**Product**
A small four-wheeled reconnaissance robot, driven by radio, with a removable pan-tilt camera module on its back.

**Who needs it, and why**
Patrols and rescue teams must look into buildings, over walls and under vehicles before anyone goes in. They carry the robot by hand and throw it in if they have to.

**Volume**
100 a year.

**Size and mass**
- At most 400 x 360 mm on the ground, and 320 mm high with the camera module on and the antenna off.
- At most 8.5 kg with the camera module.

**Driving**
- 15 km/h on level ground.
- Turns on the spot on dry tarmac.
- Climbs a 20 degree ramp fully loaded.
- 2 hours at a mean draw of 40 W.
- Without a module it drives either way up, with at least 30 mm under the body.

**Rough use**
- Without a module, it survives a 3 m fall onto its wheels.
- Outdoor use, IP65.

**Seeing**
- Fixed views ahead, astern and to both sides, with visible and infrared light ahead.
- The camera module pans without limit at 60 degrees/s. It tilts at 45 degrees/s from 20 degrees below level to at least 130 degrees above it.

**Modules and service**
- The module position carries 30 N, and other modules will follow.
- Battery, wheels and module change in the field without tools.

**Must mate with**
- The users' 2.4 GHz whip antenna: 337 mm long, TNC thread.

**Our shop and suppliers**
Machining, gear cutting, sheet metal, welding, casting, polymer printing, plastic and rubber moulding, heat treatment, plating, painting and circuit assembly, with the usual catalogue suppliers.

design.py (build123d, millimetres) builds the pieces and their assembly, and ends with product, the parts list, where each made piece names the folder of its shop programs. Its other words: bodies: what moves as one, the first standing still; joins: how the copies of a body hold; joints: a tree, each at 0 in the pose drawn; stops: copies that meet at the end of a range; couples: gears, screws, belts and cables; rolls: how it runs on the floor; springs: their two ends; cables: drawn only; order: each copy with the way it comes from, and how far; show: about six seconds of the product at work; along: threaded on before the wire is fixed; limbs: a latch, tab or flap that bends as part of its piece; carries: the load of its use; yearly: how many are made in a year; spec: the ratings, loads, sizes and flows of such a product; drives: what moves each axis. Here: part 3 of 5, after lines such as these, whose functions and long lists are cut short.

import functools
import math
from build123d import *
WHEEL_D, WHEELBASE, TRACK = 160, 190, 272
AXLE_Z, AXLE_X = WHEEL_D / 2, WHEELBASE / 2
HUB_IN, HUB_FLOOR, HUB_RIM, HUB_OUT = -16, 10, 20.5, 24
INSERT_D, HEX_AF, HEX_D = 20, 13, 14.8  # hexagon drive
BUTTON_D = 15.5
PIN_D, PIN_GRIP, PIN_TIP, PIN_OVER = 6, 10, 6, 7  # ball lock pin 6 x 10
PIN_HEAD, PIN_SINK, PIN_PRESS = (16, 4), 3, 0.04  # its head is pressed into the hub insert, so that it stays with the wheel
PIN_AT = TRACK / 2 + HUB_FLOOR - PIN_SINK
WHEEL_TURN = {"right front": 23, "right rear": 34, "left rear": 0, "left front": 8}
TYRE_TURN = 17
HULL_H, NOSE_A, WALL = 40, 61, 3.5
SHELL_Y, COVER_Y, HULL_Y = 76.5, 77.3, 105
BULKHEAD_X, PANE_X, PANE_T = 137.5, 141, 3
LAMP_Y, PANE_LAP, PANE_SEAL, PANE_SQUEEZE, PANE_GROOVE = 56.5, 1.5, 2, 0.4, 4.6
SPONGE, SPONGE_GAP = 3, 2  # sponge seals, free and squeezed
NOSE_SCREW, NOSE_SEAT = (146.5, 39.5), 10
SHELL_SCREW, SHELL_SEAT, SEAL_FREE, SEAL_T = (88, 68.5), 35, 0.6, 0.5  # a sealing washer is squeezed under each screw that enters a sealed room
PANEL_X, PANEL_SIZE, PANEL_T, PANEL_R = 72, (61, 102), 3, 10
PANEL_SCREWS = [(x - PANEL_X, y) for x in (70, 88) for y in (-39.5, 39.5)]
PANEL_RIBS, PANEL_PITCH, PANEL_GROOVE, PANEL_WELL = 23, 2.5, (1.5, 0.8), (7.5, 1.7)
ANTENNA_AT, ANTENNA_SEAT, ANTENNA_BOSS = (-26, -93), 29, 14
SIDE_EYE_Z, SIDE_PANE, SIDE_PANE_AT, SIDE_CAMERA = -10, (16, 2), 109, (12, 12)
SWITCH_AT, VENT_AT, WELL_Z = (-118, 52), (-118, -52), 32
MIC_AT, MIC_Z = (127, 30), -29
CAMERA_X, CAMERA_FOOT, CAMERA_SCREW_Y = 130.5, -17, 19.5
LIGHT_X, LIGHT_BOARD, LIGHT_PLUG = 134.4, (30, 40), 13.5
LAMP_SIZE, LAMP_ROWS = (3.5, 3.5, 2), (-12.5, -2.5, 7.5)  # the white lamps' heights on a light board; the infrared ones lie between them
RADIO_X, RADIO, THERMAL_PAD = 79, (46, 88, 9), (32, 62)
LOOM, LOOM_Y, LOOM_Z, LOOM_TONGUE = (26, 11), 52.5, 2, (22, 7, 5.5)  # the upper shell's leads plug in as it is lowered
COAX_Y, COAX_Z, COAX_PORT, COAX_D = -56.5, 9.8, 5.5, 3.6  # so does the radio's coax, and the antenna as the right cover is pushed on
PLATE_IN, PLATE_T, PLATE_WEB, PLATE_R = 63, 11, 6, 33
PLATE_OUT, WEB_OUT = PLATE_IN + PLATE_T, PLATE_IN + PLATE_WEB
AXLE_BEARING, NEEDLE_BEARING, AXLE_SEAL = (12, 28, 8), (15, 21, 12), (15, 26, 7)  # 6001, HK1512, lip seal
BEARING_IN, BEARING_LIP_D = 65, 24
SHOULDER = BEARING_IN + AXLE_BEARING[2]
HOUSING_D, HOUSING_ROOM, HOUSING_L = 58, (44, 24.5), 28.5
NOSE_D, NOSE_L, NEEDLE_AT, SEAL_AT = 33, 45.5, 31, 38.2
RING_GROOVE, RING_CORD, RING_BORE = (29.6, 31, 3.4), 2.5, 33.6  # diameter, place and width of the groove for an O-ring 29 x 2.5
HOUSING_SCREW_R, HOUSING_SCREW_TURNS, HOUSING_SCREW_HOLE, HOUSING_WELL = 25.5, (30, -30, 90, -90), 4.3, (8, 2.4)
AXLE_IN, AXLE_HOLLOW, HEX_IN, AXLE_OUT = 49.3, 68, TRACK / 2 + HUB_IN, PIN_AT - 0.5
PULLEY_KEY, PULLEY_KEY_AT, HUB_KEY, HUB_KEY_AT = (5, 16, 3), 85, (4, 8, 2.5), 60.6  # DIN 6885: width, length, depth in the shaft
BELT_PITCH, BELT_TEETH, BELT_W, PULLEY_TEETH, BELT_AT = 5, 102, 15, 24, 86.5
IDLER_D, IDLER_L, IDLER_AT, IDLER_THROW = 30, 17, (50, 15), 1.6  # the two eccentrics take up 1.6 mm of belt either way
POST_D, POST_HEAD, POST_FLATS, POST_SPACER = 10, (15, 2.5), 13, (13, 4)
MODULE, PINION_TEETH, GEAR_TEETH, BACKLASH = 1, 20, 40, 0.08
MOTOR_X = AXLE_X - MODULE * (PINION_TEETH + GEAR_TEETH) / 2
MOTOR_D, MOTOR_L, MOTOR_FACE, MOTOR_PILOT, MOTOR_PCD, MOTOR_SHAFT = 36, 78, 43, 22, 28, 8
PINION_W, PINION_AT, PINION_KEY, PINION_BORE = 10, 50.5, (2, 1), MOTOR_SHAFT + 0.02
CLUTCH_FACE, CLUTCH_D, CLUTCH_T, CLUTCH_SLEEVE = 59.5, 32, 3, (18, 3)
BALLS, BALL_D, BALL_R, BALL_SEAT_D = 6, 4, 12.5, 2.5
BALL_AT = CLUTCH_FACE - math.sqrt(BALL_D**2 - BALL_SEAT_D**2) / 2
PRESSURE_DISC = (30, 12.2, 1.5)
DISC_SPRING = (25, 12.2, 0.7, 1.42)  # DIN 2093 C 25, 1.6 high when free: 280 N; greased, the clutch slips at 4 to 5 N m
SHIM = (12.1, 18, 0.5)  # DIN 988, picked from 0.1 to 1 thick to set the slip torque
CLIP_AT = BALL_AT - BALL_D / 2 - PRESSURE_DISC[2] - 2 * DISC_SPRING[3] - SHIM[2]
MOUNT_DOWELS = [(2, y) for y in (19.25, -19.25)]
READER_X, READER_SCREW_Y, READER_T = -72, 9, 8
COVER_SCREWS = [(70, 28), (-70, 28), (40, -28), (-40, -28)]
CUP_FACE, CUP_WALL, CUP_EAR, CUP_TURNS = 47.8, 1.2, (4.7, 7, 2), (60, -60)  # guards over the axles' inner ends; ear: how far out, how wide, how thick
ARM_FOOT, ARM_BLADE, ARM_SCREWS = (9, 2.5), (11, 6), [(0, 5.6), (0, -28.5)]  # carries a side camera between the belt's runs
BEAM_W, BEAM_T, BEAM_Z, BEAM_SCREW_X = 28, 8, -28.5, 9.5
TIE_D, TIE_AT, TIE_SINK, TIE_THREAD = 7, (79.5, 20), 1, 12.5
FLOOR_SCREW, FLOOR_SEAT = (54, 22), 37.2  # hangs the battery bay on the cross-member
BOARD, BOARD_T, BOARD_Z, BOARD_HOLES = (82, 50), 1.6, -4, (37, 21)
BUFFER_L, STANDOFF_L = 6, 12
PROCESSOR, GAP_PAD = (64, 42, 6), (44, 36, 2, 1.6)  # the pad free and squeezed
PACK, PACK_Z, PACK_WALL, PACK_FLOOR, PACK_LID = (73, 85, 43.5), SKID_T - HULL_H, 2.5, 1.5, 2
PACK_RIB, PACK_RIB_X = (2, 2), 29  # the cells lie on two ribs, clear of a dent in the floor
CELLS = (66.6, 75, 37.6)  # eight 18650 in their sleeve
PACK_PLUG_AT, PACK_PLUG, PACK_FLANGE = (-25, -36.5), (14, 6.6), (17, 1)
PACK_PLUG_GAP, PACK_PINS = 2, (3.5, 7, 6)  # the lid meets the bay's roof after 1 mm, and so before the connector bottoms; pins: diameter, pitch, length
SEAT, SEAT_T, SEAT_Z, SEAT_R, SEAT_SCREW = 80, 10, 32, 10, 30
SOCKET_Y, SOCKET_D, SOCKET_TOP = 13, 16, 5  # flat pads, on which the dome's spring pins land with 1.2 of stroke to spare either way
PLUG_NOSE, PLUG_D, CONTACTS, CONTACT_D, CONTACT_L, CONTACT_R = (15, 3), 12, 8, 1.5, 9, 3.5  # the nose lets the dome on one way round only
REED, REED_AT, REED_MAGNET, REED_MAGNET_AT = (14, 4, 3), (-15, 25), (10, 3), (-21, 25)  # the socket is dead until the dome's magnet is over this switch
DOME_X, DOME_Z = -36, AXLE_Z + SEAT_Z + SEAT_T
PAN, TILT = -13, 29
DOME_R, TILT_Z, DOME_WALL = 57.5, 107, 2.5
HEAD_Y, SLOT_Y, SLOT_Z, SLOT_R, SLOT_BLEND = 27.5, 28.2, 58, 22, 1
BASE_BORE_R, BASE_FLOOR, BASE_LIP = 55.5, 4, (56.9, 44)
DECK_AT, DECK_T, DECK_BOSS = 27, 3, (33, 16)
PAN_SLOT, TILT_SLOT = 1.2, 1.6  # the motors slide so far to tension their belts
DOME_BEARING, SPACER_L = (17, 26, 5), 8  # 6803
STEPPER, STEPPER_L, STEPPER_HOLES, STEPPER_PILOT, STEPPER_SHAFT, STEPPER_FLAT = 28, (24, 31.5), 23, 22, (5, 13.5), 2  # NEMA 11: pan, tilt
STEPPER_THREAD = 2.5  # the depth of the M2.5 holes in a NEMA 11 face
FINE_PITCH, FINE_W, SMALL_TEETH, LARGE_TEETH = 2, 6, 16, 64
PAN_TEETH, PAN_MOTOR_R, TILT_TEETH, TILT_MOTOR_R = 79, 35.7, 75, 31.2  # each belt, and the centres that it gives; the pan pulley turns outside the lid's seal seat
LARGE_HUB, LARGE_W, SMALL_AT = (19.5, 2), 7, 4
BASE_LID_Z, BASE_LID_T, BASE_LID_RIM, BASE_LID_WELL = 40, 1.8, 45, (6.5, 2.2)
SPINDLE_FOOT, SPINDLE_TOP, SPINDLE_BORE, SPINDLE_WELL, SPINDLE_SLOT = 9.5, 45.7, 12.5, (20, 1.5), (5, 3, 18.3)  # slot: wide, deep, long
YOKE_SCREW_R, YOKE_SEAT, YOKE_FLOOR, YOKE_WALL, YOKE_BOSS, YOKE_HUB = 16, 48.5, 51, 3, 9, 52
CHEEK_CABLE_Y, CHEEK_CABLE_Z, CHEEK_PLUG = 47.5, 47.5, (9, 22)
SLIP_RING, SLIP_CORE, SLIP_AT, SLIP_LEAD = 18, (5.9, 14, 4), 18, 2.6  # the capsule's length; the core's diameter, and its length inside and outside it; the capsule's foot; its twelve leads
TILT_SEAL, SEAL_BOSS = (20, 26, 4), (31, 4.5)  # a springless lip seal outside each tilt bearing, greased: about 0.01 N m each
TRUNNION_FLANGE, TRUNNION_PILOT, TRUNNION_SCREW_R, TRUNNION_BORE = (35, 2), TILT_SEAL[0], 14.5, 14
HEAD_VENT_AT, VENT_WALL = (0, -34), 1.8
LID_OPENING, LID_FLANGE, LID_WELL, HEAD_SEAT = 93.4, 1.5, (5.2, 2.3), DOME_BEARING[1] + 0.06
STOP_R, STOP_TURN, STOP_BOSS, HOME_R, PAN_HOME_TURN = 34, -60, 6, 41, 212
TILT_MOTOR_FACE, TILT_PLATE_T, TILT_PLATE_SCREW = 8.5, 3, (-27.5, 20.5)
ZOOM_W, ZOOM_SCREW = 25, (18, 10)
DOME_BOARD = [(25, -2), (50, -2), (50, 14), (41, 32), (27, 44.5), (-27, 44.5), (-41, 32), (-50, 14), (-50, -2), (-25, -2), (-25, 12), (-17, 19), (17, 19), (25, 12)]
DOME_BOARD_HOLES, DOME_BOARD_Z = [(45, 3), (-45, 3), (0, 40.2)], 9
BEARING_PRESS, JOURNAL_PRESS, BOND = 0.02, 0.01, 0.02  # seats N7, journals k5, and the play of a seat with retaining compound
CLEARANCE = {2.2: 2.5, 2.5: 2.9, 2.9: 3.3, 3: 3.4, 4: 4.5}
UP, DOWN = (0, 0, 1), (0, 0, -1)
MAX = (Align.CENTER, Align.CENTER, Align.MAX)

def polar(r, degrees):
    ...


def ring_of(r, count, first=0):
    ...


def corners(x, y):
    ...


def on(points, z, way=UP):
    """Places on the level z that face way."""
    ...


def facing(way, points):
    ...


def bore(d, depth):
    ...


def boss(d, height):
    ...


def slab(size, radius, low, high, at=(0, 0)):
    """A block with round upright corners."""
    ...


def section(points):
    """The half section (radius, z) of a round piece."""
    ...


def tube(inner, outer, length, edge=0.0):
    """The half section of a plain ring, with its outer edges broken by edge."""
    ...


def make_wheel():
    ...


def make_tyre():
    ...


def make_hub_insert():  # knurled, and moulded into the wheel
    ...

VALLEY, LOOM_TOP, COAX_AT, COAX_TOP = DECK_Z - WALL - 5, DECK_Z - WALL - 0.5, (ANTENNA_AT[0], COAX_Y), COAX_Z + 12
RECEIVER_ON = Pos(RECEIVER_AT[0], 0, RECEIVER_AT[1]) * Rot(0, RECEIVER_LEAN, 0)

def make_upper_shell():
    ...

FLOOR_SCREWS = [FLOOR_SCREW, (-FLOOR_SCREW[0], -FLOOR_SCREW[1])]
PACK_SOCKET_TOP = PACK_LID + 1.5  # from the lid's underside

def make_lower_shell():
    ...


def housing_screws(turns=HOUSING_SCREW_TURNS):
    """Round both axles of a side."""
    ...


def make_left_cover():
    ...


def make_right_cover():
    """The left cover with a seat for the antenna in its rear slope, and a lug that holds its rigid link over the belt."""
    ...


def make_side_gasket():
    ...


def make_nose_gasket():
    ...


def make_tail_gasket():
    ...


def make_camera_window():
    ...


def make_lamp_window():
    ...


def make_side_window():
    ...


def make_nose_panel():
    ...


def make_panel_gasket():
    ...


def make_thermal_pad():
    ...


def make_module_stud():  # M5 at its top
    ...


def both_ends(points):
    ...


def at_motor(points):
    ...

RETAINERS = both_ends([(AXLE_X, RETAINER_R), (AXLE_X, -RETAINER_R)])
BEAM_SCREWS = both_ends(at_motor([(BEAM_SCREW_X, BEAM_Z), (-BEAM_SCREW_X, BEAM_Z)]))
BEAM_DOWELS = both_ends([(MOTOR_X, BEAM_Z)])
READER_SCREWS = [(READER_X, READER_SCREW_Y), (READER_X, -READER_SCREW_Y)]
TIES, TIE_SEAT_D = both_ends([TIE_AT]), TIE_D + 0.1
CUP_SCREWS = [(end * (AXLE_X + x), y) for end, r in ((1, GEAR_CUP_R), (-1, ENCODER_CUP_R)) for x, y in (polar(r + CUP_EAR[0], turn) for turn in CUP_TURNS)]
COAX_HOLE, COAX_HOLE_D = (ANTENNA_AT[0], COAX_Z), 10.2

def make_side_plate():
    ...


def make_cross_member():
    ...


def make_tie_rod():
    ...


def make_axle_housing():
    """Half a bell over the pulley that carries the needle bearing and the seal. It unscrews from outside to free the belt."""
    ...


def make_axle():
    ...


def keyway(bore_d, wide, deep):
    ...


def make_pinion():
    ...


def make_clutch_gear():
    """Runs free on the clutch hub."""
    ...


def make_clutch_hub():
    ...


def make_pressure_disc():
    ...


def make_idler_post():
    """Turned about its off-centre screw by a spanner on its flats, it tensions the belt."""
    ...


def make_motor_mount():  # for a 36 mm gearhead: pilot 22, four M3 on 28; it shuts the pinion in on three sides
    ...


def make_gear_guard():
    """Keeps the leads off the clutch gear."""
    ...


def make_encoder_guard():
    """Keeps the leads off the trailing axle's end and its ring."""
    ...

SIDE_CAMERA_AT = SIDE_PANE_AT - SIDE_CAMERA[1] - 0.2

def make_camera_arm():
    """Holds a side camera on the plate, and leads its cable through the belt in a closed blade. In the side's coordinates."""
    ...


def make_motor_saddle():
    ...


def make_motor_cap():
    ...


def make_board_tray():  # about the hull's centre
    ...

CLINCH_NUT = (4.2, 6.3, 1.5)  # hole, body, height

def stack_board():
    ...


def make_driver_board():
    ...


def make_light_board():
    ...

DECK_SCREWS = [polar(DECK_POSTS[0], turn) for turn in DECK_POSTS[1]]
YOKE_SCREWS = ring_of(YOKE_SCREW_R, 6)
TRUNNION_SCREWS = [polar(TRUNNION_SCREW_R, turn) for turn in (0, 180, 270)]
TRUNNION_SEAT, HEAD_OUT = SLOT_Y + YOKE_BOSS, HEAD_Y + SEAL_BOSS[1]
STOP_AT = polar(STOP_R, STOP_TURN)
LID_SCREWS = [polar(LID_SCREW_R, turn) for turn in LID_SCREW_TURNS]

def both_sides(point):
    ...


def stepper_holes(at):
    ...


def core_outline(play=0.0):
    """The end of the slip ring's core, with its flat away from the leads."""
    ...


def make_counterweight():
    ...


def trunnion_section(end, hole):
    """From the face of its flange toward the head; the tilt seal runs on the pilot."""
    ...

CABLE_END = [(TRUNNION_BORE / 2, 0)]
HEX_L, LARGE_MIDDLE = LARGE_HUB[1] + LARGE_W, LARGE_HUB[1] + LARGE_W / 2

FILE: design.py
DRIVE_END = [(HEX_D / 2, 0), (HEX_D / 2, HEX_L - 1), (HEX_D / 2 - 1, HEX_L), (0, HEX_L)]


def make_cable_trunnion():  # the head's lead passes through it in a rubber plug
    with BuildPart() as trunnion:
        revolve(section(trunnion_section(CABLE_END, TRUNNION_BORE)), Axis.Z)
        with on(TRUNNION_SCREWS, 0):
            bore(CLEARANCE[2.2], TRUNNION_FLANGE[1])
    return trunnion.part


def make_drive_trunnion():  # the tilt pulley's set screw bears on its hexagon
    outline = trunnion_section(DRIVE_END, 0)
    with BuildPart() as trunnion:
        revolve(section(outline), Axis.Z)
        with BuildSketch(Plane.XY.offset(outline[-1][1])):
            Circle(HEX_D)
            RegularPolygon(HEX_AF / 2, 6, major_radius=False, mode=Mode.SUBTRACT)
        extrude(amount=-HEX_L, mode=Mode.SUBTRACT)
        with on(TRUNNION_SCREWS, 0):
            bore(CLEARANCE[2.2], TRUNNION_FLANGE[1])
    return trunnion.part


def tilt_plate_outline():
    near, far, (x, y) = STEPPER / 2 + 1 - TILT_MOTOR_R, -STEPPER / 2 - 0.8 - TILT_MOTOR_R, TILT_PLATE_SCREW
    top = [(near, STEPPER / 2 + 1), (x + 5, y + 4), (x - 5, y + 4), (far, STEPPER / 2 - 0.3)]
    with BuildSketch() as plate:
        Polygon(*top, *[(u, -v) for u, v in top[::-1]], align=None)
        fillet(plate.vertices(), 4)
        with Locations((-TILT_MOTOR_R, 0)):
            Circle(STEPPER_PILOT / 2 + 0.1, mode=Mode.SUBTRACT)
        with Locations(*stepper_holes((-TILT_MOTOR_R, 0))):
            Circle(CLEARANCE[2.5] / 2, mode=Mode.SUBTRACT)
        with Locations(*both_sides(TILT_PLATE_SCREW)):  # slots, to tension the belt
            SlotCenterToCenter(TILT_SLOT, CLEARANCE[2.2], mode=Mode.SUBTRACT)
    return plate.sketch


def make_tilt_motor_plate():  # takes a NEMA 11 face
    with BuildPart() as plate:
        extrude(tilt_plate_outline(), TILT_PLATE_T)
    return plate.part


def dome_board_outline():
    with BuildSketch() as board:
        Polygon(*DOME_BOARD, align=None)
        fillet(board.vertices(), 1.5)
    return board.sketch


def make_dome_board():
    with BuildPart() as board:
        extrude(dome_board_outline(), BOARD_T)
        with on(DOME_BOARD_HOLES, BOARD_T):
            bore(3.2, BOARD_T)
    return board.part


# ---------------------------------------------------------------- Bought parts, to their catalogue sizes


def turned(points):
    with BuildPart() as part:
        revolve(section(points), Axis.Z)
    return part.part


def screw(d, length, head, key):
    """head: its half section from the bearing face up; key: the hexagon socket."""
    with BuildPart() as part:
        revolve(section([(0, -length), (0.38 * d, -length), (d / 2, 0.12 * d - length), (d / 2, 0), *head, (0, head[-1][1])]), Axis.Z)
        with BuildSketch(Plane.XY.offset(head[-1][1])):
            RegularPolygon(key / 2, 6, major_radius=False)
        extrude(amount=-0.55 * head[-1][1], mode=Mode.SUBTRACT)
    return part.part


def make_cap_screw(d, length):  # ISO 4762
    r, key = {2.5: (2.25, 2), 3: (2.75, 2.5), 4: (3.5, 3)}[d]
    return screw(d, length, [(r, 0), (r, 0.9 * d), (r - 0.1 * d, d)], key)


def make_button_screw(d, length):  # ISO 7380
    r, high, key = {2.5: (2.35, 1.5, 1.5), 3: (2.85, 1.65, 2), 4: (3.8, 2.2, 2.5)}[d]
    return screw(d, length, [(r, 0), (r, 0.15 * high), (0.8 * r, 0.65 * high), (0.5 * r, high)], key)


def make_set_screw(d, length):  # ISO 4026
    with BuildPart() as part:
        revolve(section([(0, -length), (0.3 * d, -length), (d / 2, 0.2 * d - length), (d / 2, 0), (0, 0)]), Axis.Z)
        with BuildSketch():
            RegularPolygon(d / 4, 6, major_radius=False)
        extrude(amount=-0.6 * d, mode=Mode.SUBTRACT)
    return part.part


def make_tapping_screw(d, length):
    r, high = {2.2: (2.1, 1.8), 2.9: (2.75, 2.4)}[d]
    with BuildPart() as part:
        revolve(section([(0, -length), (0.2, -length), (d / 2, 0.8 * d - length), (d / 2, 0), (r, 0), (r, 0.55 * high), (0.67 * r, high), (0, high)]), Axis.Z)
        with Locations(*[Location((0, 0, high), (0, 0, turn)) for turn in (0, 90)]):
            Box(r, 0.5, high, mode=Mode.SUBTRACT)
    return part.part


def make_hexagon(af, high, hole):  # nuts and tapped standoffs
    with BuildPart() as part:
        with BuildSketch():
            RegularPolygon(af / 2, 6, major_radius=False)
            Circle(hole / 2, mode=Mode.SUBTRACT)
        extrude(amount=high)
    return part.part


def make_lock_nut():  # ISO 10511 M3
    with BuildPart() as nut:
        add(make_hexagon(5.5, 2.4, 3))
        revolve(section([(1.5, 2.4), (2.6, 2.4), (2.6, 3.6), (2.2, 4), (1.5, 4)]), Axis.Z)
    return nut.part


def make_male_standoff(high, stud=3.5):
    with BuildPart() as part:
        with BuildSketch():
            RegularPolygon(2.75, 6, major_radius=False)
        extrude(amount=high)
        Cylinder(1.5, stud, align=MAX)
        with on([(0, 0)], high):
            bore(3, min(high - 0.5, 7))
    return part.part


def make_insert(d, long):  # heat-set
    return turned([(d / 2, -long), (d / 2 + 0.5, -long), (d / 2 + 0.5, 0), (d / 2, 0)])


def make_clinch_nut():
    hole, d, high = CLINCH_NUT
    return turned([(1.5, -1.4), (hole / 2 + 0.01, -1.4), (hole / 2 + 0.01, 0), (d / 2, 0), (d / 2, high), (1.5, high)])


def make_washer(hole, d, t):
    return turned(tube(hole, d, t))


def make_dowel(d, length):
    return turned([(0, 0), (0.4 * d, 0), (d / 2, 0.1 * d), (d / 2, length - 0.1 * d), (0.4 * d, length), (0, length)])


def make_key(wide, long):  # DIN 6885 A
    with BuildPart() as key:
        with BuildSketch():
            SlotOverall(long, wide)
        extrude(amount=wide)
        chamfer(key.edges().filter_by(Plane.XY), 0.3)
    return key.part


def make_circlip(groove, band, lug):  # DIN 471, 1 thick
    inner = groove / 2
    with BuildPart() as ring:
        with BuildSketch():
            with Locations((0, 0.2 * band)):
                Circle(inner + 0.8 * band)
            with Locations((0, -0.6 * inner)):
                Rectangle(10, inner + lug, align=(Align.CENTER, Align.MAX))
            Circle(inner + lug, mode=Mode.INTERSECT)
            Circle(inner, mode=Mode.SUBTRACT)
            Rectangle(3.3, inner + 2 * lug, align=(Align.CENTER, Align.MAX), mode=Mode.SUBTRACT)
            with PolarLocations(inner + lug - 1.7, 2, 245, 50, endpoint=True):
                Circle(0.8, mode=Mode.SUBTRACT)
        extrude(amount=1)
    return ring.part


def make_inverted_circlip(groove, lug):  # for a DIN 471 groove, 1 thick; its lugs point inward, so that it passes the deck's lip
    inner = groove / 2
    with BuildPart() as ring:
        with BuildSketch():
            Circle(inner + lug)
            with Locations((0, -0.5)):
                Circle(inner + 0.4, mode=Mode.SUBTRACT)
            Rectangle(9, inner + lug, align=(Align.CENTER, Align.MAX))
            Circle(inner + lug, mode=Mode.INTERSECT)
            Circle(inner, mode=Mode.SUBTRACT)
            Rectangle(3.3, inner + 2 * lug, align=(Align.CENTER, Align.MAX), mode=Mode.SUBTRACT)
            with PolarLocations(inner + lug / 2, 2, 250, 40, endpoint=True):
                Circle(0.65, mode=Mode.SUBTRACT)
        extrude(amount=1)
    return ring.part


def make_inner_ring(bearing, outside):
    r, big, wide = bearing[0] / 2, outside / 2, bearing[2]
    return turned([(r + 0.3, 0), (big, 0), (big, wide), (r + 0.3, wide), (r, wide - 0.3), (r, 0.3)])


def make_outer_ring(bearing, inside):  # with the balls and seals
    r, big, wide, land = inside / 2 + 0.25, bearing[1] / 2, bearing[2], (inside + 3 * bearing[1]) / 8 - 0.8
    return turned([(r, 0.4), (land, 0.4), (land, 0), (big - 0.3, 0), (big, 0.3), (big, wide - 0.3), (big - 0.3, wide), (land, wide), (land, wide - 0.4), (r, wide - 0.4)])


def make_needle_cup():
    d, outside, wide = NEEDLE_BEARING
    with BuildPart() as cup:
        Cylinder(outside / 2, wide)
        fillet(cup.edges().filter_by(GeomType.CIRCLE), 0.8)
        Cylinder(outside / 2 - 1, wide - 2, mode=Mode.SUBTRACT)
        Cylinder(d / 2 + 0.4, wide, mode=Mode.SUBTRACT)
    return cup.part


def make_needles():
    d, outside, wide = NEEDLE_BEARING
    with BuildPart() as cage:
        Cylinder(d / 2 + 1.5, wide - 2.2)
        Cylinder(d / 2 + 0.6, wide, mode=Mode.SUBTRACT)
        with PolarLocations(d / 2 + 1, 20):
            Cylinder(0.99, wide - 3.4)
    return cage.part


def make_shaft_seal():
    r, room, wide = AXLE_SEAL[0] / 2, (AXLE_SEAL[1] - AXLE_SEAL[0]) / 2, AXLE_SEAL[2]
    ring = [(0.93, 0), (1, 0.1), (1, 0.9), (0.93, 1), (0.76, 1), (0.72, 0.95), (0.72, 0.28)]
    lip = [(0.3, 0.28), (0.25, 0.42), (0.36, 0.6), (0.36, 0.88), (0.23, 0.95), (0, 0.72), (0.2, 0.28), (0, 0.08), (0.22, 0)]
    return turned([(r + a * room, b * wide) for a, b in ring] + [(r + a * wide, b * wide) for a, b in lip])


def make_o_ring(inside, cord):
    with BuildPart() as ring:
        Torus((inside + cord) / 2, cord / 2)
    return ring.part


def make_disc_spring():  # as squeezed
    outside, inside, t, high = DISC_SPRING
    return turned([(outside / 2, 0), (outside / 2, t), (inside / 2, high), (inside / 2, high - t)])


def make_ball():
    with BuildPart() as ball:
        Sphere(BALL_D / 2)
    return ball.part


def make_lock_pin():
    with BuildPart() as pin:
        end, r, high = -PIN_GRIP - PIN_TIP, PIN_HEAD[0] / 2, PIN_HEAD[1]
        revolve(section([(0, end), (PIN_D / 2 - 0.8, end), (PIN_D / 2, end + 0.8), (PIN_D / 2, 0), (r, 0), (r, high), (1.6, high), (1.6, 2.5), (2.2, 2.5), (2.2, 0), (0, 0)]), Axis.Z)
        with Locations(*[(x, 0, -PIN_GRIP - 1.1) for x in (PIN_OVER / 2 - 1.1, 1.1 - PIN_OVER / 2)]):
            Sphere(1.1, rotation=(0, 90, 0))
    return pin.part


def make_lock_button():
    r = BUTTON_D / 2
    return turned([(0, -1.5), (2.2, -1.5), (2.2, -0.5), (1.6, -0.5), (1.6, 2.5), (r, 2.5), (r, 3.7), (r - 0.4, 4), (0, 4)])


def pitch_radius(teeth, pitch):
    return teeth * pitch / (2 * math.pi)


BELT_FORMS = {  # back, land, and half a tooth (along the belt, below the land): HTD 5M and GT2
    BELT_PITCH: (1.17, 0.57, [(0.58, 1.94), (1.07, 1.6), (1.44, 0.97), (1.6, 0)]),
    FINE_PITCH: (0.38, 0.25, [(0.22, 0.7), (0.48, 0.47), (0.62, 0)]),
}


def toothed_outline(teeth, pitch, phase=0.0):
    """A belt pulley with a groove at phase."""
    _, land, flank = BELT_FORMS[pitch]
    r = pitch_radius(teeth, pitch)
    groove = [(-u - 0.08, depth and depth + 0.08) for u, depth in flank[::-1]] + [(u + 0.08, depth and depth + 0.08) for u, depth in flank]
    with BuildSketch() as pulley:
        Polygon(*[polar(r - land - depth, phase + 360 * k / teeth + math.degrees(u / r)) for k in range(teeth) for u, depth in groove], align=None)
    return pulley.sketch


def belt_legs(wheels):
    """Each straight run and the wrap after it, anticlockwise round wheels (x, y, radius); a wheel on the belt's back has a negative radius."""
    pairs = list(zip(wheels, wheels[1:] + wheels[:1]))
    heads = [math.atan2(b[1] - a[1], b[0] - a[0]) + math.asin((a[2] - b[2]) / math.dist(a[:2], b[:2])) for a, b in pairs]
    legs = []
    for (a, b), head, after in zip(pairs, heads, heads[1:] + heads[:1]):
        wrap = (after - head) % math.tau if b[2] > 0 else -((head - after) % math.tau)
        legs.append((a, b, head, math.sqrt(math.dist(a[:2], b[:2]) ** 2 - (a[2] - b[2]) ** 2), wrap))
    return legs


def on_wheel(wheel, head, out):
    return wheel[0] + (wheel[2] + out) * math.sin(head), wheel[1] - (wheel[2] + out) * math.cos(head)


def make_belt(wheels, pitch, teeth, wide):
    """With a tooth where the first run leaves the first wheel."""
    back, land, flank = BELT_FORMS[pitch]
    legs = belt_legs(wheels)
    length = sum(run + wrap * b[2] for _, b, _, run, wrap in legs)

    def point(s, out):
        s %= length
        for a, b, head, run, wrap in legs:
            if s <= run:
                x, y = on_wheel(a, head, out)
                return x + s * math.cos(head), y + s * math.sin(head)
            if s <= run + wrap * b[2] + 1e-9:
                return on_wheel(b, head + (s - run) / b[2], out)
            s -= run + wrap * b[2]

    tooth = [(-u, depth) for u, depth in flank[::-1]] + flank
    with BuildPart() as belt:
        with BuildSketch():
            with BuildLine():
                for a, b, head, _, wrap in legs:
                    Line(on_wheel(a, head, back), on_wheel(b, head, back))
                    ThreePointArc(*[on_wheel(b, head + wrap * k / 2, back) for k in range(3)])
            make_face()
            Polygon(*[point(k * length / teeth + u, -land - depth) for k in range(teeth) for u, depth in tooth], align=None, mode=Mode.SUBTRACT)
        extrude(amount=wide / 2, both=True)
    return belt.part


PULLEY_R, IDLER_R = pitch_radius(PULLEY_TEETH, BELT_PITCH), IDLER_D / 2 + BELT_FORMS[BELT_PITCH][0]
BELT_WHEELS = [(-AXLE_X, 0, PULLEY_R), (AXLE_X, 0, PULLEY_R), (IDLER_AT[0], IDLER_AT[1], -IDLER_R), (-IDLER_AT[0], IDLER_AT[1], -IDLER_R)]
LARGE_R = pitch_radius(LARGE_TEETH, FINE_PITCH)
FINE_WHEELS = [[(0, 0, LARGE_R), (r, 0, pitch_radius(SMALL_TEETH, FINE_PITCH))] for r in (PAN_MOTOR_R, TILT_MOTOR_R)]


def phases(wheels):
    """Where the large and the small pulley have a groove under a tooth of their belt."""
    _, _, head, run, _ = belt_legs(wheels)[0]
    return math.degrees(head) - 90, math.degrees(head - run / wheels[1][2]) - 90


LARGE_PHASES, SMALL_PHASES = zip(*map(phases, FINE_WHEELS))


def make_axle_pulley(flanges):
    """With two flanges it guides the belt; with the inner one only, the belt slides on over it."""
    face = BELT_W + 2
    low = BELT_AT - face / 2 - SHOULDER
    with BuildPart() as pulley:
        with BuildSketch(Plane.XY.offset(low)):
            add(toothed_outline(PULLEY_TEETH, BELT_PITCH))
        extrude(amount=face)
        for z in (low - 1, low + face)[:flanges]:
            with on([(0, 0)], z):
                boss(42, 1)
        with on([(0, 0)], 2.7):
            boss(24, low - 2.7)
        Hole(NEEDLE_BEARING[0] / 2)
        keyway(NEEDLE_BEARING[0], PULLEY_KEY[0], PULLEY_KEY[0] - PULLEY_KEY[2] + 0.2)
        with facing((0, 1, 0), [(0, PULLEY_R, BELT_AT - SHOULDER)]):
            bore(4, PULLEY_R)
    return pulley.part


def make_idler_sleeve():
    return turned(tube(POST_D, POST_D + 2, IDLER_L))


def make_idler_roller():
    return turned(tube(POST_D + 2.06, IDLER_D, IDLER_L - 0.8, 0.4))


def make_large_pulley(hold, phase):
    with BuildPart() as pulley:
        boss(*LARGE_HUB)
        with BuildSketch(Plane.XY.offset(LARGE_HUB[1])):
            add(toothed_outline(LARGE_TEETH, FINE_PITCH, phase))
        extrude(amount=LARGE_W)
        with BuildSketch():
            if hold == "hexagon":
                RegularPolygon(HEX_AF / 2 + 0.04, 6, major_radius=False)
            else:
                Circle(DOME_BEARING[0] / 2 + 0.02)
                with Locations(*YOKE_SCREWS):
                    Circle(1.5)
        extrude(amount=HEX_L, mode=Mode.SUBTRACT)
        if hold == "hexagon":
            with facing((0, 1, 0), [(0, LARGE_R, LARGE_MIDDLE)]):
                bore(3, LARGE_R)
    return pulley.part


def flatted(play=0.0):
    """The end of a stepper's shaft."""
    with BuildSketch() as end:
        Circle((STEPPER_SHAFT[0] + play) / 2)
        split(bisect_by=Plane.YZ.offset(STEPPER_FLAT + play / 2), keep=Keep.BOTTOM)
    return end.sketch

def make_small_pulley():
    with BuildPart() as pulley:
        with BuildSketch(Plane.XY.offset(1)):
            add(toothed_outline(SMALL_TEETH, FINE_PITCH))
        extrude(amount=LARGE_W)
        for z in (0, LARGE_W + 1):
            with on([(0, 0)], z):
                boss(13, 1)
        extrude(flatted(BOND), LARGE_W + 2, mode=Mode.SUBTRACT)
    return pulley.part


def make_gearmotor():
    r, shaft = MOTOR_D / 2, MOTOR_SHAFT / 2 + 0.03
    outline = [(shaft, 2.5), (MOTOR_PILOT / 2, 2.5), (MOTOR_PILOT / 2, 0), (r - 0.5, 0), (r, -0.5), (r, -25), (r - 1, -25), (r - 1, -27), (r, -27), (r, 1 - MOTOR_L), (r - 1, -MOTOR_L), (0, -MOTOR_L), (0, -16), (shaft, -16)]
    with BuildPart() as motor:
        revolve(section(outline), Axis.Z)
        with on(ring_of(MOTOR_PCD / 2, 4, 45), 0):
            bore(3, 7)
    return motor.part


def make_gearmotor_shaft():
    with BuildPart() as shaft:
        with on([(0, 0)], -16):
            boss(MOTOR_SHAFT, 16 + PINION_AT + PINION_W - MOTOR_FACE)
        with Locations((MOTOR_SHAFT / 2, 0, PINION_AT + PINION_W / 2 - MOTOR_FACE)):
            Box(2 * PINION_KEY[1] - 0.2, PINION_KEY[0], 8)
    return shaft.part


def make_stepper(long):
    with BuildPart() as motor:
        with BuildSketch() as face:
            Rectangle(STEPPER, STEPPER)
            chamfer(face.vertices(), 1.2)
        extrude(amount=-long)
        with BuildSketch(Plane.XY.offset(-6)):  # the laminations between the end caps
            with PolarLocations(STEPPER / math.sqrt(2), 4, 45):
                Rectangle(6, 8)
        extrude(amount=12 - long, mode=Mode.SUBTRACT)
        boss(STEPPER_PILOT, 2)
        with on([(0, 0)], 2):
            bore(STEPPER_SHAFT[0] + 0.06, 16)
        with on(stepper_holes((0, 0)), 0):
            bore(2.5, STEPPER_THREAD)
    return motor.part


def make_stepper_shaft():
    with BuildPart() as shaft:
        with on([(0, 0)], -14):
            boss(STEPPER_SHAFT[0], 14 + SMALL_AT)
        extrude(flatted(), STEPPER_SHAFT[1])
    return shaft.part


def make_encoder_ring():
    long = BEARING_IN - CLIP_AT
    return turned([(6.03, 0.3), (8.5, 0.3), (8.5, 3), (16, 3), (16, 9), (8.5, 9), (8.5, long), (6.03, long)])


def make_encoder_reader():
    with BuildPart() as reader:
        add(slab((12.6, 2 * READER_SCREW_Y + 7), 1.5, 0, READER_T))
        with on(both_sides((0, READER_SCREW_Y)), READER_T):
            bore(3.2, READER_T)
    return reader.part


def make_rubber_mount():
    return turned([(0, -6), (1.5, -6), (1.5, 0), (4, 0), (4, 1), (3.4, BUFFER_L / 2), (4, BUFFER_L - 1), (4, BUFFER_L), (1.5, BUFFER_L), (1.5, BUFFER_L + 6), (0, BUFFER_L + 6)])


def make_processor():
    with BuildPart() as module:
        add([stack_board(), slab(PROCESSOR[:2], 2, BOARD_T, BOARD_T + PROCESSOR[2])])
    return module.part


def make_radio():
    with BuildPart() as radio:
        add(slab(RADIO[:2], 3, 0, RADIO[2]))
        with on([(PANEL_X + x - RADIO_X, y) for x, y in PANEL_SCREWS], RADIO[2]):
            bore(3, 7)
    return radio.part


def make_hull_camera():
    with BuildPart() as camera:
        add(slab((8, 30), 1, 0, 15 - CAMERA_FOOT))
        add(slab((8, 2 * CAMERA_SCREW_Y + 7), 2, 0, 2))
        with facing((1, 0, 0), [(4, 0, -CAMERA_FOOT)]):
            boss(17, PANE_X - CAMERA_X - 4.5)
        with facing((1, 0, 0), [(PANE_X - CAMERA_X - 0.5, 0, -CAMERA_FOOT)]):
            bore(11, 1.2)
        with on(both_sides((0, CAMERA_SCREW_Y)), 2):
            bore(CLEARANCE[2.9], 2)
    return camera.part


def make_side_camera():
    d, long = SIDE_CAMERA
    return turned([(0, 0), (d / 2, 0), (d / 2, long), (3.5, long), (2.5, long - 1), (0, long - 1)])


def make_zoom_camera():
    with BuildPart() as camera:
        add(slab((42, 32), 2, -ZOOM_W / 2, ZOOM_W / 2, (9, 0)))
        with facing((1, 0, 0), [(30, 0, 0)]):
            boss(ZOOM_W - 1, 15)
        with facing((1, 0, 0), [(45, 0, 0)]):
            bore(ZOOM_W - 5, 1.5)
        with on(both_sides(ZOOM_SCREW), -ZOOM_W / 2, DOWN):
            bore(2.5, 5)
    return camera.part


def make_disc(d, high):  # glass, magnets and the microphone
    with BuildPart() as disc:
        boss(d, high)
    return disc.part


RECEIVER, HOME_SWITCH = (25, 25, 7), (6, 8, 10.5)


def make_receiver():
    with BuildPart() as receiver:
        add([slab(RECEIVER[:2], 2, -4, 0), slab((RECEIVER[0] - 3, RECEIVER[1] - 3), 1, -RECEIVER[2], -4)])
    return receiver.part


def make_home_switch():
    return slab(HOME_SWITCH[:2], 1, 0, HOME_SWITCH[2])


def make_panel_unit(depth, button):
    """A switch or vent with an M12 x 0.75 barrel."""
    return turned([(0, -depth), (5, -depth), (5, -6), (6, -6), (6, 0), (7.5, 0), (7.5, 1.5), (5, 2), (5, 2 + button), (0, 2 + button)])


def make_dome_vent():  # its barb catches behind the wall
    return turned([(4.1, -4), (4.7, -4), (5.35, -2.1), (5.35, -VENT_WALL), (4.95, -VENT_WALL), (4.95, 0), (8, 0), (8, 0.8), (7, 1.4), (0, 1.4), (0, 0), (4.1, 0)])


TNC_D, TNC_PITCH = 11.11, 0.907  # 7/16-28


def make_antenna_socket():  # TNC bulkhead with a side entry
    with BuildPart() as socket:
        revolve(section([(0, -22), (4.5, -22), (4.5, -17), (5, -17), (5, 0), (7.5, 0), (7.5, 1), (TNC_D / 2, 1), (TNC_D / 2, 11), (0, 11)]), Axis.Z)
        with facing((0, 1, 0), [(0, 5, COAX_Z - ANTENNA_SEAT)]):
            bore(COAX_D + BOND, 5)
    return socket.part


def make_antenna_link():  # from the socket's axis to its plug
    r, plug, end = COAX_D / 2, COAX_PORT / 2 - 0.05, -ANTENNA_AT[1] - PLATE_IN - 4
    return turned([(0, 0), (r, 0), (r, end - 10), (plug, end - 10), (plug, end - 1), (plug - 0.6, end), (0, end)])


def make_coax_connector():
    """A right-angle adapter on the side plate's inner face: one port looks out through its M10 barrel, the other up."""
    with BuildPart() as adapter:
        add(slab((12, 10), 1, -12, 0))
        boss(10, PLATE_WEB + 4)
        for way, at in ((UP, (0, 0, PLATE_WEB + 4)), ((0, 1, 0), (0, 5, -COAX_Y - PLATE_IN))):
            with facing(way, [at]):
                bore(COAX_PORT, 7.5)
                Cone(COAX_PORT / 2, COAX_PORT / 2 + 1, 1.2, align=MAX, mode=Mode.SUBTRACT)
    return adapter.part


def make_coax_plug():  # from its top; its lead leaves by the side
    plug = COAX_PORT / 2 - 0.05
    return turned([(0, -13), (plug - 0.6, -13), (plug, -12), (plug, -6), (3.5, -6), (3.5, 0), (0, 0)])


def make_module_socket():
    r = SOCKET_D / 2
    return turned([(0, -12), (r, -12), (r, -WALL - 2), (r + 3, -WALL - 2), (r + 3, -WALL), (r, -WALL), (r, SOCKET_TOP), (0, SOCKET_TOP)])


def make_module_plug():
    r, (nose, long) = PLUG_D / 2 - 0.05, PLUG_NOSE
    with BuildPart() as plug:
        revolve(section([(0, -long), (nose / 2 - 0.3, -long), (nose / 2, 0.5 - long), (nose / 2, 0), (r, 0), (r, BASE_FLOOR + 4.5), (0, BASE_FLOOR + 4.5)]), Axis.Z)
        with on(ring_of(CONTACT_R, CONTACTS), -long, DOWN):
            bore(CONTACT_D, CONTACT_L - (SEAT_T - long - SOCKET_TOP))
    return plug.part


def make_contact_pin():
    r = CONTACT_D / 2
    return turned([(0, 0), (r - 0.4, 0), (r, 0.4), (r, CONTACT_L), (0, CONTACT_L)])


def make_reed_switch():
    return slab(REED[:2], 1, -REED[2], 0)


def make_lamp():
    return slab(LAMP_SIZE[:2], 0.5, 0, LAMP_SIZE[2])


def make_slip_ring_capsule():
    r, hole, deep = SPINDLE_BORE / 2 - 0.05, SLIP_CORE[0] / 2 + 0.05, SLIP_CORE[1]
    return turned([(hole, 0), (r, 0), (r, SLIP_RING), (0, SLIP_RING), (0, deep), (hole, deep)])


def make_slip_ring_core():
    d, inside, outside = SLIP_CORE
    with BuildPart() as core:
        boss(d, inside)
        extrude(core_outline(), -outside)
    return core.part


def make_lip_seal(size, oversize=0.0):  # its lip points up and in
    r, big, wide = size[0] / 2, (size[1] + oversize) / 2, size[2]
    return turned([(r + 1.2, 0), (big, 0), (big, wide), (big - 1, wide), (big - 1, 1), (r + 1.7, 1), (r + 0.5, 2.9), (r - 0.15, 2.6)])


def make_cable_plug():  # rubber, squeezed by a tenth in its bore; it grips the lead
    r, hole = TRUNNION_BORE / 2 + 0.65, SLIP_LEAD / 2
    return turned([(hole, -1), (r + 0.45, -1), (r + 0.45, 0), (r, 0), (r, 4), (r - 1, 5), (hole, 5)])


def make_cheek_connector():  # a right-angle socket with its plug in it
    r, high = CHEEK_PLUG[0] / 2, CHEEK_PLUG[1]
    return turned([(0, -YOKE_WALL - 5.5), (r, -YOKE_WALL - 5.5), (r, 0), (r + 1.5, 0), (r + 1.5, 1.5), (r, 1.5), (r, high - 4), (2.5, high), (0, high)])


def make_loom_connector():  # from its mouth, whose funnel gathers the plug
    with BuildPart() as socket:
        add([slab(LOOM, 1, -14, 0), slab((LOOM[0] + 5, LOOM[1]), 1, -6, -4.5)])
        add(slab(LOOM_TONGUE[:2], 1, -6, 0), mode=Mode.SUBTRACT)
        chamfer(socket.faces().sort_by(Axis.Z)[-1].inner_wires()[0].edges(), 1)
    return socket.part


def make_loom_plug():  # from the socket's mouth
    long, wide, high = LOOM_TONGUE
    with BuildPart() as plug:
        add([slab(LOOM, 1, 1, LOOM_TOP - LOOM_Z), slab((long - 0.2, wide - 0.2), 1, 1 - high, 1)])
        chamfer(plug.faces().sort_by(Axis.Z)[0].edges(), 0.6)
    return plug.part


def make_battery_pack():
    """Eight cells in two layers, their nickel strips and the protection board, in one sleeve."""
    long, wide, high = CELLS
    end = PACK[1] / 2 - PACK_WALL - 0.3
    with BuildPart() as pack:
        with BuildSketch(Plane.YZ):
            with Locations((end, 0)):
                RectangleRounded(wide, high, high / 4, align=(Align.MAX, Align.MIN))
            with Locations((end - wide + 2, 4)):
                Rectangle(5.5, 20, align=(Align.MAX, Align.MIN))
        extrude(amount=long / 2, both=True)
    return pack.part


def make_battery_socket():  # on the pack, its live contacts sunk
    d, pitch, long = PACK_PINS
    with BuildPart() as socket:
        add([slab(PACK_PLUG, 1, -3.2, PACK_SOCKET_TOP), slab((PACK_FLANGE[0], PACK_PLUG[1]), 1, PACK_LID - PACK_FLANGE[1], PACK_LID)])
        with on(both_ends([(pitch / 2, 0)]), PACK_SOCKET_TOP):
            bore(d, long + 0.2)
    return socket.part


def make_battery_plug():  # its flange lies under the bay's roof
    d, pitch, long = PACK_PINS
    with BuildPart() as plug:
        add([slab(PACK_PLUG, 1, 0, 6.5), slab((PACK_FLANGE[0], PACK_PLUG[1]), 1, 0, PACK_FLANGE[1])])
        with on(both_ends([(pitch / 2, 0)]), 0, DOWN):
            boss(d, long)
    return plug.part


def make_antenna():
    stem, collar = 6.7, 7.7
    outline = [(0, 12), (TNC_D / 2, 12), (TNC_D / 2, 0), (stem + 0.3, 0), (stem + 0.3, 5), (stem, 6)]
    for z in (81, 172):  # two ribbed collars
        outline += [(stem, z), (collar, z + 0.5)]
        for rib in (5, 14, 21):
            outline += [(collar, z + rib), (collar - 0.5, z + rib + 0.5), (collar, z + rib + 1)]
        outline += [(collar, z + 26), (stem - 0.2, z + 27)]
    outline += [(stem - 0.4, 258), (3.4, 300), (2.9, 336), (2, 337), (0, 337)]
    with BuildPart() as antenna:
        revolve(section(outline), Axis.Z)
    return antenna.part


# ---------------------------------------------------------------- Where everything lies

FLIP = Rot(180, 0, 0)
HULL = Pos(0, 0, AXLE_Z)
ENDS = [HULL, HULL * Rot(0, 0, 180)]  # front, rear
SIDES = [end * Rot(90, 0, 0) for end in ENDS]  # right, left
HUBS = [side * Pos(x, 0, 0) for side in SIDES for x in (AXLE_X, -AXLE_X)]  # in the order of WHEEL_TURN
SPINDLES = [hub * Rot(0, 0, 180 * (k % 2)) for k, hub in enumerate(HUBS)]
DRIVEN, TRAILING = SPINDLES[::2], SPINDLES[1::2]
MOTORS = [side * Pos(MOTOR_X, 0, MOTOR_FACE) for side in SIDES]
MESH = Rot(0, 0, 180 / PINION_TEETH)
POSTS = [side * Pos(way * IDLER_AT[0], IDLER_AT[1], PLATE_OUT) * Rot(0, 0, 90 - 90 * way) for side in SIDES for way in (1, -1)]
DISC_AT = BALL_AT - BALL_D / 2 - PRESSURE_DISC[2]
SEAT_AT = HULL * Pos(DOME_X, 0, SEAT_Z)
LID_AT = HULL * Pos(0, 0, PACK_Z + PACK[2] - PACK_LID)
LOOM_AT = HULL * Pos(0, LOOM_Y, LOOM_Z)
CELLS_Z = PACK_Z + PACK_FLOOR + PACK_RIB[1]
ANTENNA = HULL * Pos(*ANTENNA_AT, ANTENNA_SEAT)
DOME = Pos(DOME_X, 0, DOME_Z)
FORK = DOME * Rot(0, 0, PAN)
PIVOT = FORK * Pos(0, 0, TILT_Z) * Rot(90, 0, 0)
HEAD = PIVOT * Rot(0, 0, TILT)
TRUNNIONS = [PIVOT * Pos(0, 0, -TRUNNION_SEAT), PIVOT * Pos(0, 0, TRUNNION_SEAT) * Rot(0, 180, 0)]
TILT_PULLEY = PIVOT * Pos(0, 0, HEAD_Y - DOME_BEARING[2]) * Rot(0, 180, 0)
STOP = PIVOT * Pos(*STOP_AT, -SLOT_Y - STOP_BOSS) * FLIP
BELT_FRAMES = [DOME * Pos(0, 0, DECK_AT) * Rot(0, 0, -90), HEAD * Pos(0, 0, TILT_MOTOR_FACE) * Rot(0, 0, 180)]  # pan, tilt
STEPPERS = [frame * Pos(r, 0, 0) for frame, r in zip(BELT_FRAMES, (PAN_MOTOR_R, TILT_MOTOR_R))]
ROTORS = [frame * Rot(0, 0, phase) for frame, phase in zip(STEPPERS, SMALL_PHASES)]
DOME_BEARINGS = [DOME * Pos(0, 0, DECK_AT + DECK_T - DOME_BEARING[2] - z) for z in (DOME_BEARING[2] + SPACER_L, 0)] + [PIVOT * Pos(0, 0, z) for z in (-HEAD_Y, HEAD_Y - DOME_BEARING[2])]


def each(frames, points=((0, 0),), z=0.0, turn=Location()):
    return [frame * Pos(x, y, z) * turn for frame in frames for x, y in points]


def along(way, at):
    return Plane(at, z_dir=way).location


def upright(x, z=0.0):
    """Across the hull and facing its end."""
    return Plane((x, 0, z), x_dir=(0, 1, 0), z_dir=(1, 0, 0)).location


def radial(r, turn, z):
    return along((*polar(1, turn), 0), (*polar(r, turn), z))


def spot(frame, *point):
    return [round(v, 3) for v in (frame * Pos(*point or (0, 0, 0))).position]


def heading(frame, *way):
    return [round(v, 5) for v in (frame * Pos(*way)).position - frame.position]


STACKS = [end * upright(0, BOARD_Z) for end in ENDS]
STACK_HOLES = corners(*BOARD_HOLES)
LAMPS = [(LAMP_Y, 0), (-LAMP_Y, 0)]
COVER_SEATS = [at for side in SIDES for at in each([side], COVER_SCREWS, WEB_OUT + WALL) + each([side], housing_screws([0]), HULL_Y)]
SHELL_SEATS = each([HULL * FLIP], corners(*SHELL_SCREW), SHELL_SEAT) + each([HULL], FLOOR_SCREWS, -FLOOR_SEAT, FLIP) + each([HULL], corners(*SHELL_SCREW), SHELL_SEAT)
PANEL_SEATS = each([HULL * Pos(PANEL_X, 0, 0)], PANEL_SCREWS, HULL_H - PANEL_WELL[1])
YOKE_SEATS = each([FORK], YOKE_SCREWS, YOKE_SEAT)
BASE_SEATS = each([DOME], DECK_SCREWS, BASE_LIP[1] - BASE_LID_WELL[1])
LID_SEATS = each([HEAD], LID_SCREWS, HEAD_Y - LID_WELL[1])
ZOOM_SEATS = each([HEAD], both_sides(ZOOM_SCREW), 3 - HEAD_Y, FLIP)

if __name__ == "__main__":
    wheel, tyre, hub_insert, lock_pin, lock_button = make_wheel(), make_tyre(), make_hub_insert(), make_lock_pin(), make_lock_button()
    axle, axle_housing, pulley_key, hub_key = make_axle(), make_axle_housing(), make_key(*PULLEY_KEY[:2]), make_key(*HUB_KEY[:2])
    axle_inner_ring, axle_outer_ring, axle_circlip = make_inner_ring(AXLE_BEARING, 17.1), make_outer_ring(AXLE_BEARING, 17.2), make_circlip(11.5, 1.8, 3.3)
    needle_cup, needles, shaft_seal, o_ring = make_needle_cup(), make_needles(), make_shaft_seal(), make_o_ring(29, RING_CORD)
    clutch_hub, clutch_gear, ball, pressure_disc, disc_spring = make_clutch_hub(), make_clutch_gear(), make_ball(), make_pressure_disc(), make_disc_spring()
    gearmotor, gearmotor_shaft, pinion, motor_mount = make_gearmotor(), make_gearmotor_shaft(), make_pinion(), make_motor_mount()
    motor_saddle, motor_cap, encoder_ring, encoder_reader = make_motor_saddle(), make_motor_cap(), make_encoder_ring(), make_encoder_reader()
    drive_belt, idler_post, idler_sleeve, idler_roller = make_belt(BELT_WHEELS, BELT_PITCH, BELT_TEETH, BELT_W), make_idler_post(), make_idler_sleeve(), make_idler_roller()
    side_plate, cross_member, board_tray, rubber_mount = make_side_plate(), make_cross_member(), make_board_tray(), make_rubber_mount()
    driver_board, light_board, standoff, hull_camera, side_camera = make_driver_board(), make_light_board(), make_hexagon(5.5, STANDOFF_L, 3), make_hull_camera(), make_side_camera()
    side_gasket, camera_window, lamp_window, side_window = make_side_gasket(), make_camera_window(), make_lamp_window(), make_side_window()
    dome_inner_ring, dome_outer_ring = make_inner_ring(DOME_BEARING, 19.9), make_outer_ring(DOME_BEARING, 19.9)
    stepper_shaft, small_pulley, tilt_seal, dome_vent, counterweight = make_stepper_shaft(), make_small_pulley(), make_lip_seal(TILT_SEAL, 0.3), make_dome_vent(), make_counterweight()
    module_stud, home_switch, magnet, deck_post, board_post = make_module_stud(), make_home_switch(), make_disc(4, 2), make_male_standoff(DECK_AT - BASE_FLOOR), make_male_standoff(DOME_BOARD_Z - BASE_FLOOR)
    cap = {size: make_cap_screw(*size) for size in ((4, 10), (4, 16), (4, 20), (3, 10), (3, 16), (3, 25), (3, 45), (2.5, 16))}
    button = {size: make_button_screw(*size) for size in ((4, 10), (4, 35), (3, 5), (3, 6), (3, 8), (3, 10), (3, 16), (3, 30), (2.5, 5))}
    tapping = {size: make_tapping_screw(*size) for size in ((2.9, 9.5), (2.2, 9.5), (2.2, 6.5))}
    m3_nut, m5_nut, panel_nut, insert, dowel = make_hexagon(5.5, 2.4, 3), make_hexagon(8, 4.7, 5), make_hexagon(14, 2, 12), make_insert(4, 6), make_dowel(3, 12)
    m3_washer, shim, idler_spacer, set_screw = make_washer(3.2, 9, 0.8), make_washer(*SHIM), make_washer(POST_D + 0.1, *POST_SPACER), make_set_screw(4, 8)
    small_seal, m3_seal, m4_seal, m12_seal = (make_washer(*size, SEAL_FREE) for size in ((2.5, 4.8), (3, 6), (4, 7.5), (12, 15.5)))
    lock_nut, clinch_nut, lid_post, socket_nut = make_lock_nut(), make_clinch_nut(), make_male_standoff(BASE_LID_Z - DECK_AT - DECK_T, 8), make_hexagon(12, 2, 10)
    axle_pulley, trailing_pulley, contact_pin, lamp = make_axle_pulley(2), make_axle_pulley(1), make_contact_pin(), make_lamp()
    tie_rod, gear_guard, encoder_guard, camera_arm = make_tie_rod(), make_gear_guard(), make_encoder_guard(), make_camera_arm()

    assembly = Compound(children=[
        HULL * make_lower_shell(),  # Lower shell-1
        HULL * make_upper_shell(),  # Upper shell-1
        SIDES[0] * make_right_cover(),  # Right cover-1
        SIDES[1] * make_left_cover(),  # Left cover-1
        *[at * side_gasket for at in each(SIDES, z=SHELL_Y - (SPONGE - SPONGE_GAP) / 2)],  # Side gasket
        *[at * button[4, 10] for at in each(COVER_SEATS, z=SEAL_T)],  # Cover screw
        *[at * button[4, 10] for at in each(SHELL_SEATS, z=SEAL_T)],  # Shell screw
        *[at * m4_seal for at in COVER_SEATS + SHELL_SEATS],  # Sealing washer
        *[at * cap[3, 25] for at in each([HULL], corners(*NOSE_SCREW), NOSE_SEAT)],  # Nose screw
        *[at * lock_nut for at in each([HULL], corners(*NOSE_SCREW), -NOSE_SEAT, FLIP)],  # Nose nut
        ENDS[0] * upright(PANE_X) * make_nose_gasket(),  # Nose gasket-1
        ENDS[1] * upright(PANE_X) * make_tail_gasket(),  # Tail gasket-1
        *[end * upright(PANE_X) * camera_window for end in ENDS],  # Camera window
        *[at * lamp_window for at in each([HULL * upright(PANE_X)], LAMPS)],  # Lamp window
        *[at * side_window for at in each(SIDES, [(0, SIDE_EYE_Z)], SIDE_PANE_AT)],  # Side window
        *[at * light_board for at in each([HULL * upright(LIGHT_X)], LAMPS)],  # Light board
        *[at * lamp for at in each([HULL * upright(LIGHT_X + BOARD_T)], [(y, z) for y, _ in LAMPS for z in LAMP_ROWS])],  # White lamp
        *[at * lamp for at in each([HULL * upright(LIGHT_X + BOARD_T)], [(y, -z) for y, _ in LAMPS for z in LAMP_ROWS])],  # Infrared lamp
        *[at * hull_camera for at in each(ENDS, [(CAMERA_X, 0)], CAMERA_FOOT)],  # Hull camera
        *[at * tapping[2.9, 9.5] for at in each(ENDS, both_sides((CAMERA_X, CAMERA_SCREW_Y)), CAMERA_FOOT + 2)],  # Camera screw
        *[at * side_camera for at in each(SIDES, [(0, SIDE_EYE_Z)], SIDE_CAMERA_AT)],  # Side camera
        *[side * camera_arm for side in SIDES],  # Camera arm
        *[at * button[3, 8] for at in each(SIDES, ARM_SCREWS, WEB_OUT + ARM_FOOT[1])],  # Arm screw
        HULL * Pos(*MIC_AT, MIC_Z) * make_disc(6, 2.7),  # Microphone-1
        HULL * Pos(PANEL_X, 0, HULL_H - PANEL_T) * make_nose_panel(),  # Nose panel-1
        HULL * Pos(RADIO_X, 0, HULL_H - PANEL_T - (SPONGE + SPONGE_GAP) / 2) * make_panel_gasket(),  # Panel gasket-1
        *[at * button[3, 10] for at in each(PANEL_SEATS, z=SEAL_T)],  # Panel screw
        *[at * m3_seal for at in PANEL_SEATS],  # Panel sealing washer
        HULL * Pos(RADIO_X, 0, HULL_H - PANEL_T - WALL - 0.25) * make_thermal_pad(),  # Thermal pad-1
        HULL * Pos(RADIO_X, 0, HULL_H - PANEL_T - WALL - RADIO[2]) * make_radio(),  # Radio-1
        HULL * RECEIVER_ON * make_receiver(),  # Satellite receiver-1
        HULL * Pos(*SWITCH_AT, WELL_Z + SEAL_T) * make_panel_unit(15, 2),  # Main switch-1
        HULL * Pos(*VENT_AT, WELL_Z + SEAL_T) * make_panel_unit(7, 1),  # Hull vent-1
        *[at * m12_seal for at in each([HULL], [SWITCH_AT, VENT_AT], WELL_Z)],  # Well sealing washer
        *[at * panel_nut for at in each([HULL], [SWITCH_AT, VENT_AT], WELL_Z - 3, FLIP)],  # Panel nut
        ANTENNA * make_antenna_socket(),  # Antenna socket-1
        *[at * socket_nut for at in (ANTENNA * Pos(0, 0, -ANTENNA_BOSS) * FLIP, SIDES[0] * Pos(*COAX_HOLE, WEB_OUT))],  # Socket nut
        HULL * along((0, 1, 0), (*ANTENNA_AT, COAX_Z)) * make_antenna_link(),  # Antenna link-1
        ANTENNA * Pos(0, 0, 1) * make_antenna(),  # Antenna-1
        *[at * Rot(0, 0, turn) * wheel for at, turn in zip(each(HUBS, z=TRACK / 2), WHEEL_TURN.values())],  # Wheel
        *[at * tyre for at in each(HUBS, z=TRACK / 2, turn=Rot(0, 0, TYRE_TURN))],  # Tyre
        *[at * hub_insert for at in each(SPINDLES, z=HEX_IN)],  # Hub insert
        *[at * lock_pin for at in each(SPINDLES, z=PIN_AT)],  # Ball lock pin
        *[at * lock_button for at in each(SPINDLES, z=TRACK / 2 + HUB_FLOOR)],  # Lock button
        *[at * side_plate for at in each(SIDES, z=PLATE_IN)],  # Side plate
        *[at * cross_member for at in each(ENDS, [(MOTOR_X, 0)], BEAM_Z - BEAM_T / 2)],  # Cross-member
        *[at * cap[4, 16] for at in each(SIDES, BEAM_SCREWS, WEB_OUT)],  # Frame screw
        *[at * tie_rod for at in each(SIDES, [TIE_AT])],  # Tie rod
        *[at * cap[4, 20] for at in each(SIDES, TIES, SHOULDER)],  # Tie screw
        *[at * dowel for at in each(SIDES, BEAM_DOWELS + at_motor(MOUNT_DOWELS), PLATE_IN - 5.5)],  # Dowel
        *[at * axle for at in each(SPINDLES, z=SHOULDER)],  # Axle
        *[at * axle_pulley for at in each(DRIVEN, z=SHOULDER)],  # Axle pulley
        *[at * trailing_pulley for at in each(TRAILING, z=SHOULDER)],  # Trailing pulley
        *[at * pulley_key for at in each(SPINDLES, [(NEEDLE_BEARING[0] / 2 - PULLEY_KEY[2], 0)], PULLEY_KEY_AT, Rot(0, 90, 0))],  # Pulley key
        *[at * along((0, 1, 0), (0, NEEDLE_BEARING[0] / 2 + 8, BELT_AT)) * set_screw for at in SPINDLES],  # Pulley set screw
        *[at * axle_inner_ring for at in each(SPINDLES, z=BEARING_IN)],  # Axle bearing inner ring
        *[at * axle_outer_ring for at in each(SPINDLES, z=BEARING_IN)],  # Axle bearing outer ring
        *[at * m3_washer for at in each(SIDES, RETAINERS, SHOULDER)],  # Retainer washer
        *[at * button[3, 8] for at in each(SIDES, RETAINERS, SHOULDER + 0.8)],  # Retainer screw
        *[at * axle_circlip for at in each(SPINDLES, z=CLIP_AT - 1)],  # Axle circlip
        *[at * axle_housing for at in each(SPINDLES, z=SHOULDER)],  # Axle housing
        *[at * button[4, 35] for at in each(SIDES, housing_screws(), SHOULDER + HOUSING_L - HOUSING_WELL[1])],  # Housing screw
        *[at * needle_cup for at in each(SPINDLES, z=SHOULDER + NEEDLE_AT)],  # Needle bearing cup
        *[at * needles for at in each(SPINDLES, z=SHOULDER + NEEDLE_AT)],  # Needle bearing needles
        *[at * shaft_seal for at in each(SPINDLES, z=SHOULDER + SEAL_AT + AXLE_SEAL[2], turn=FLIP)],  # Shaft seal
        *[at * o_ring for at in each(SPINDLES, z=SHOULDER + RING_GROOVE[1] + RING_GROOVE[2] / 2)],  # Housing O-ring
        *[at * hub_key for at in each(DRIVEN, [(AXLE_BEARING[0] / 2 - HUB_KEY[2], 0)], HUB_KEY_AT, Rot(0, 90, 0))],  # Clutch key
        *[at * clutch_hub for at in each(DRIVEN, z=CLUTCH_FACE, turn=FLIP)],  # Clutch hub
        *[at * clutch_gear for at in each(DRIVEN, z=CLUTCH_FACE - 0.05, turn=FLIP)],  # Clutch gear
        *[at * ball for at in each(DRIVEN, ring_of(BALL_R, BALLS, 30), BALL_AT)],  # Clutch ball
        *[at * pressure_disc for at in each(DRIVEN, z=DISC_AT)],  # Pressure disc
        *[at * turn * disc_spring for at in each(DRIVEN, z=DISC_AT - DISC_SPRING[3]) for turn in (Location(), FLIP)],  # Disc spring
        *[at * shim for at in each(DRIVEN, z=CLIP_AT)],  # Clutch shim
        *[at * encoder_ring for at in each(TRAILING, z=CLIP_AT)],  # Encoder ring
        *[at * encoder_reader for at in each(SIDES, [(READER_X, 0)], PLATE_IN - READER_T)],  # Encoder reader
        *[at * cap[3, 16] for at in each(SIDES, READER_SCREWS, PLATE_IN - READER_T, FLIP)],  # Reader screw
        *[at * gear_guard for at in DRIVEN],  # Gear guard
        *[at * encoder_guard for at in TRAILING],  # Encoder guard
        *[at * button[3, 6] for at in each(SIDES, CUP_SCREWS, PLATE_IN - CUP_EAR[2], FLIP)],  # Guard screw
        *[at * gearmotor for at in MOTORS],  # Drive motor

        *[at * MESH * gearmotor_shaft for at in MOTORS],  # Drive motor shaft
        *[at * pinion for at in each(MOTORS, z=PINION_AT - MOTOR_FACE, turn=MESH)],  # Pinion
        *[at * motor_mount for at in MOTORS],  # Motor mount
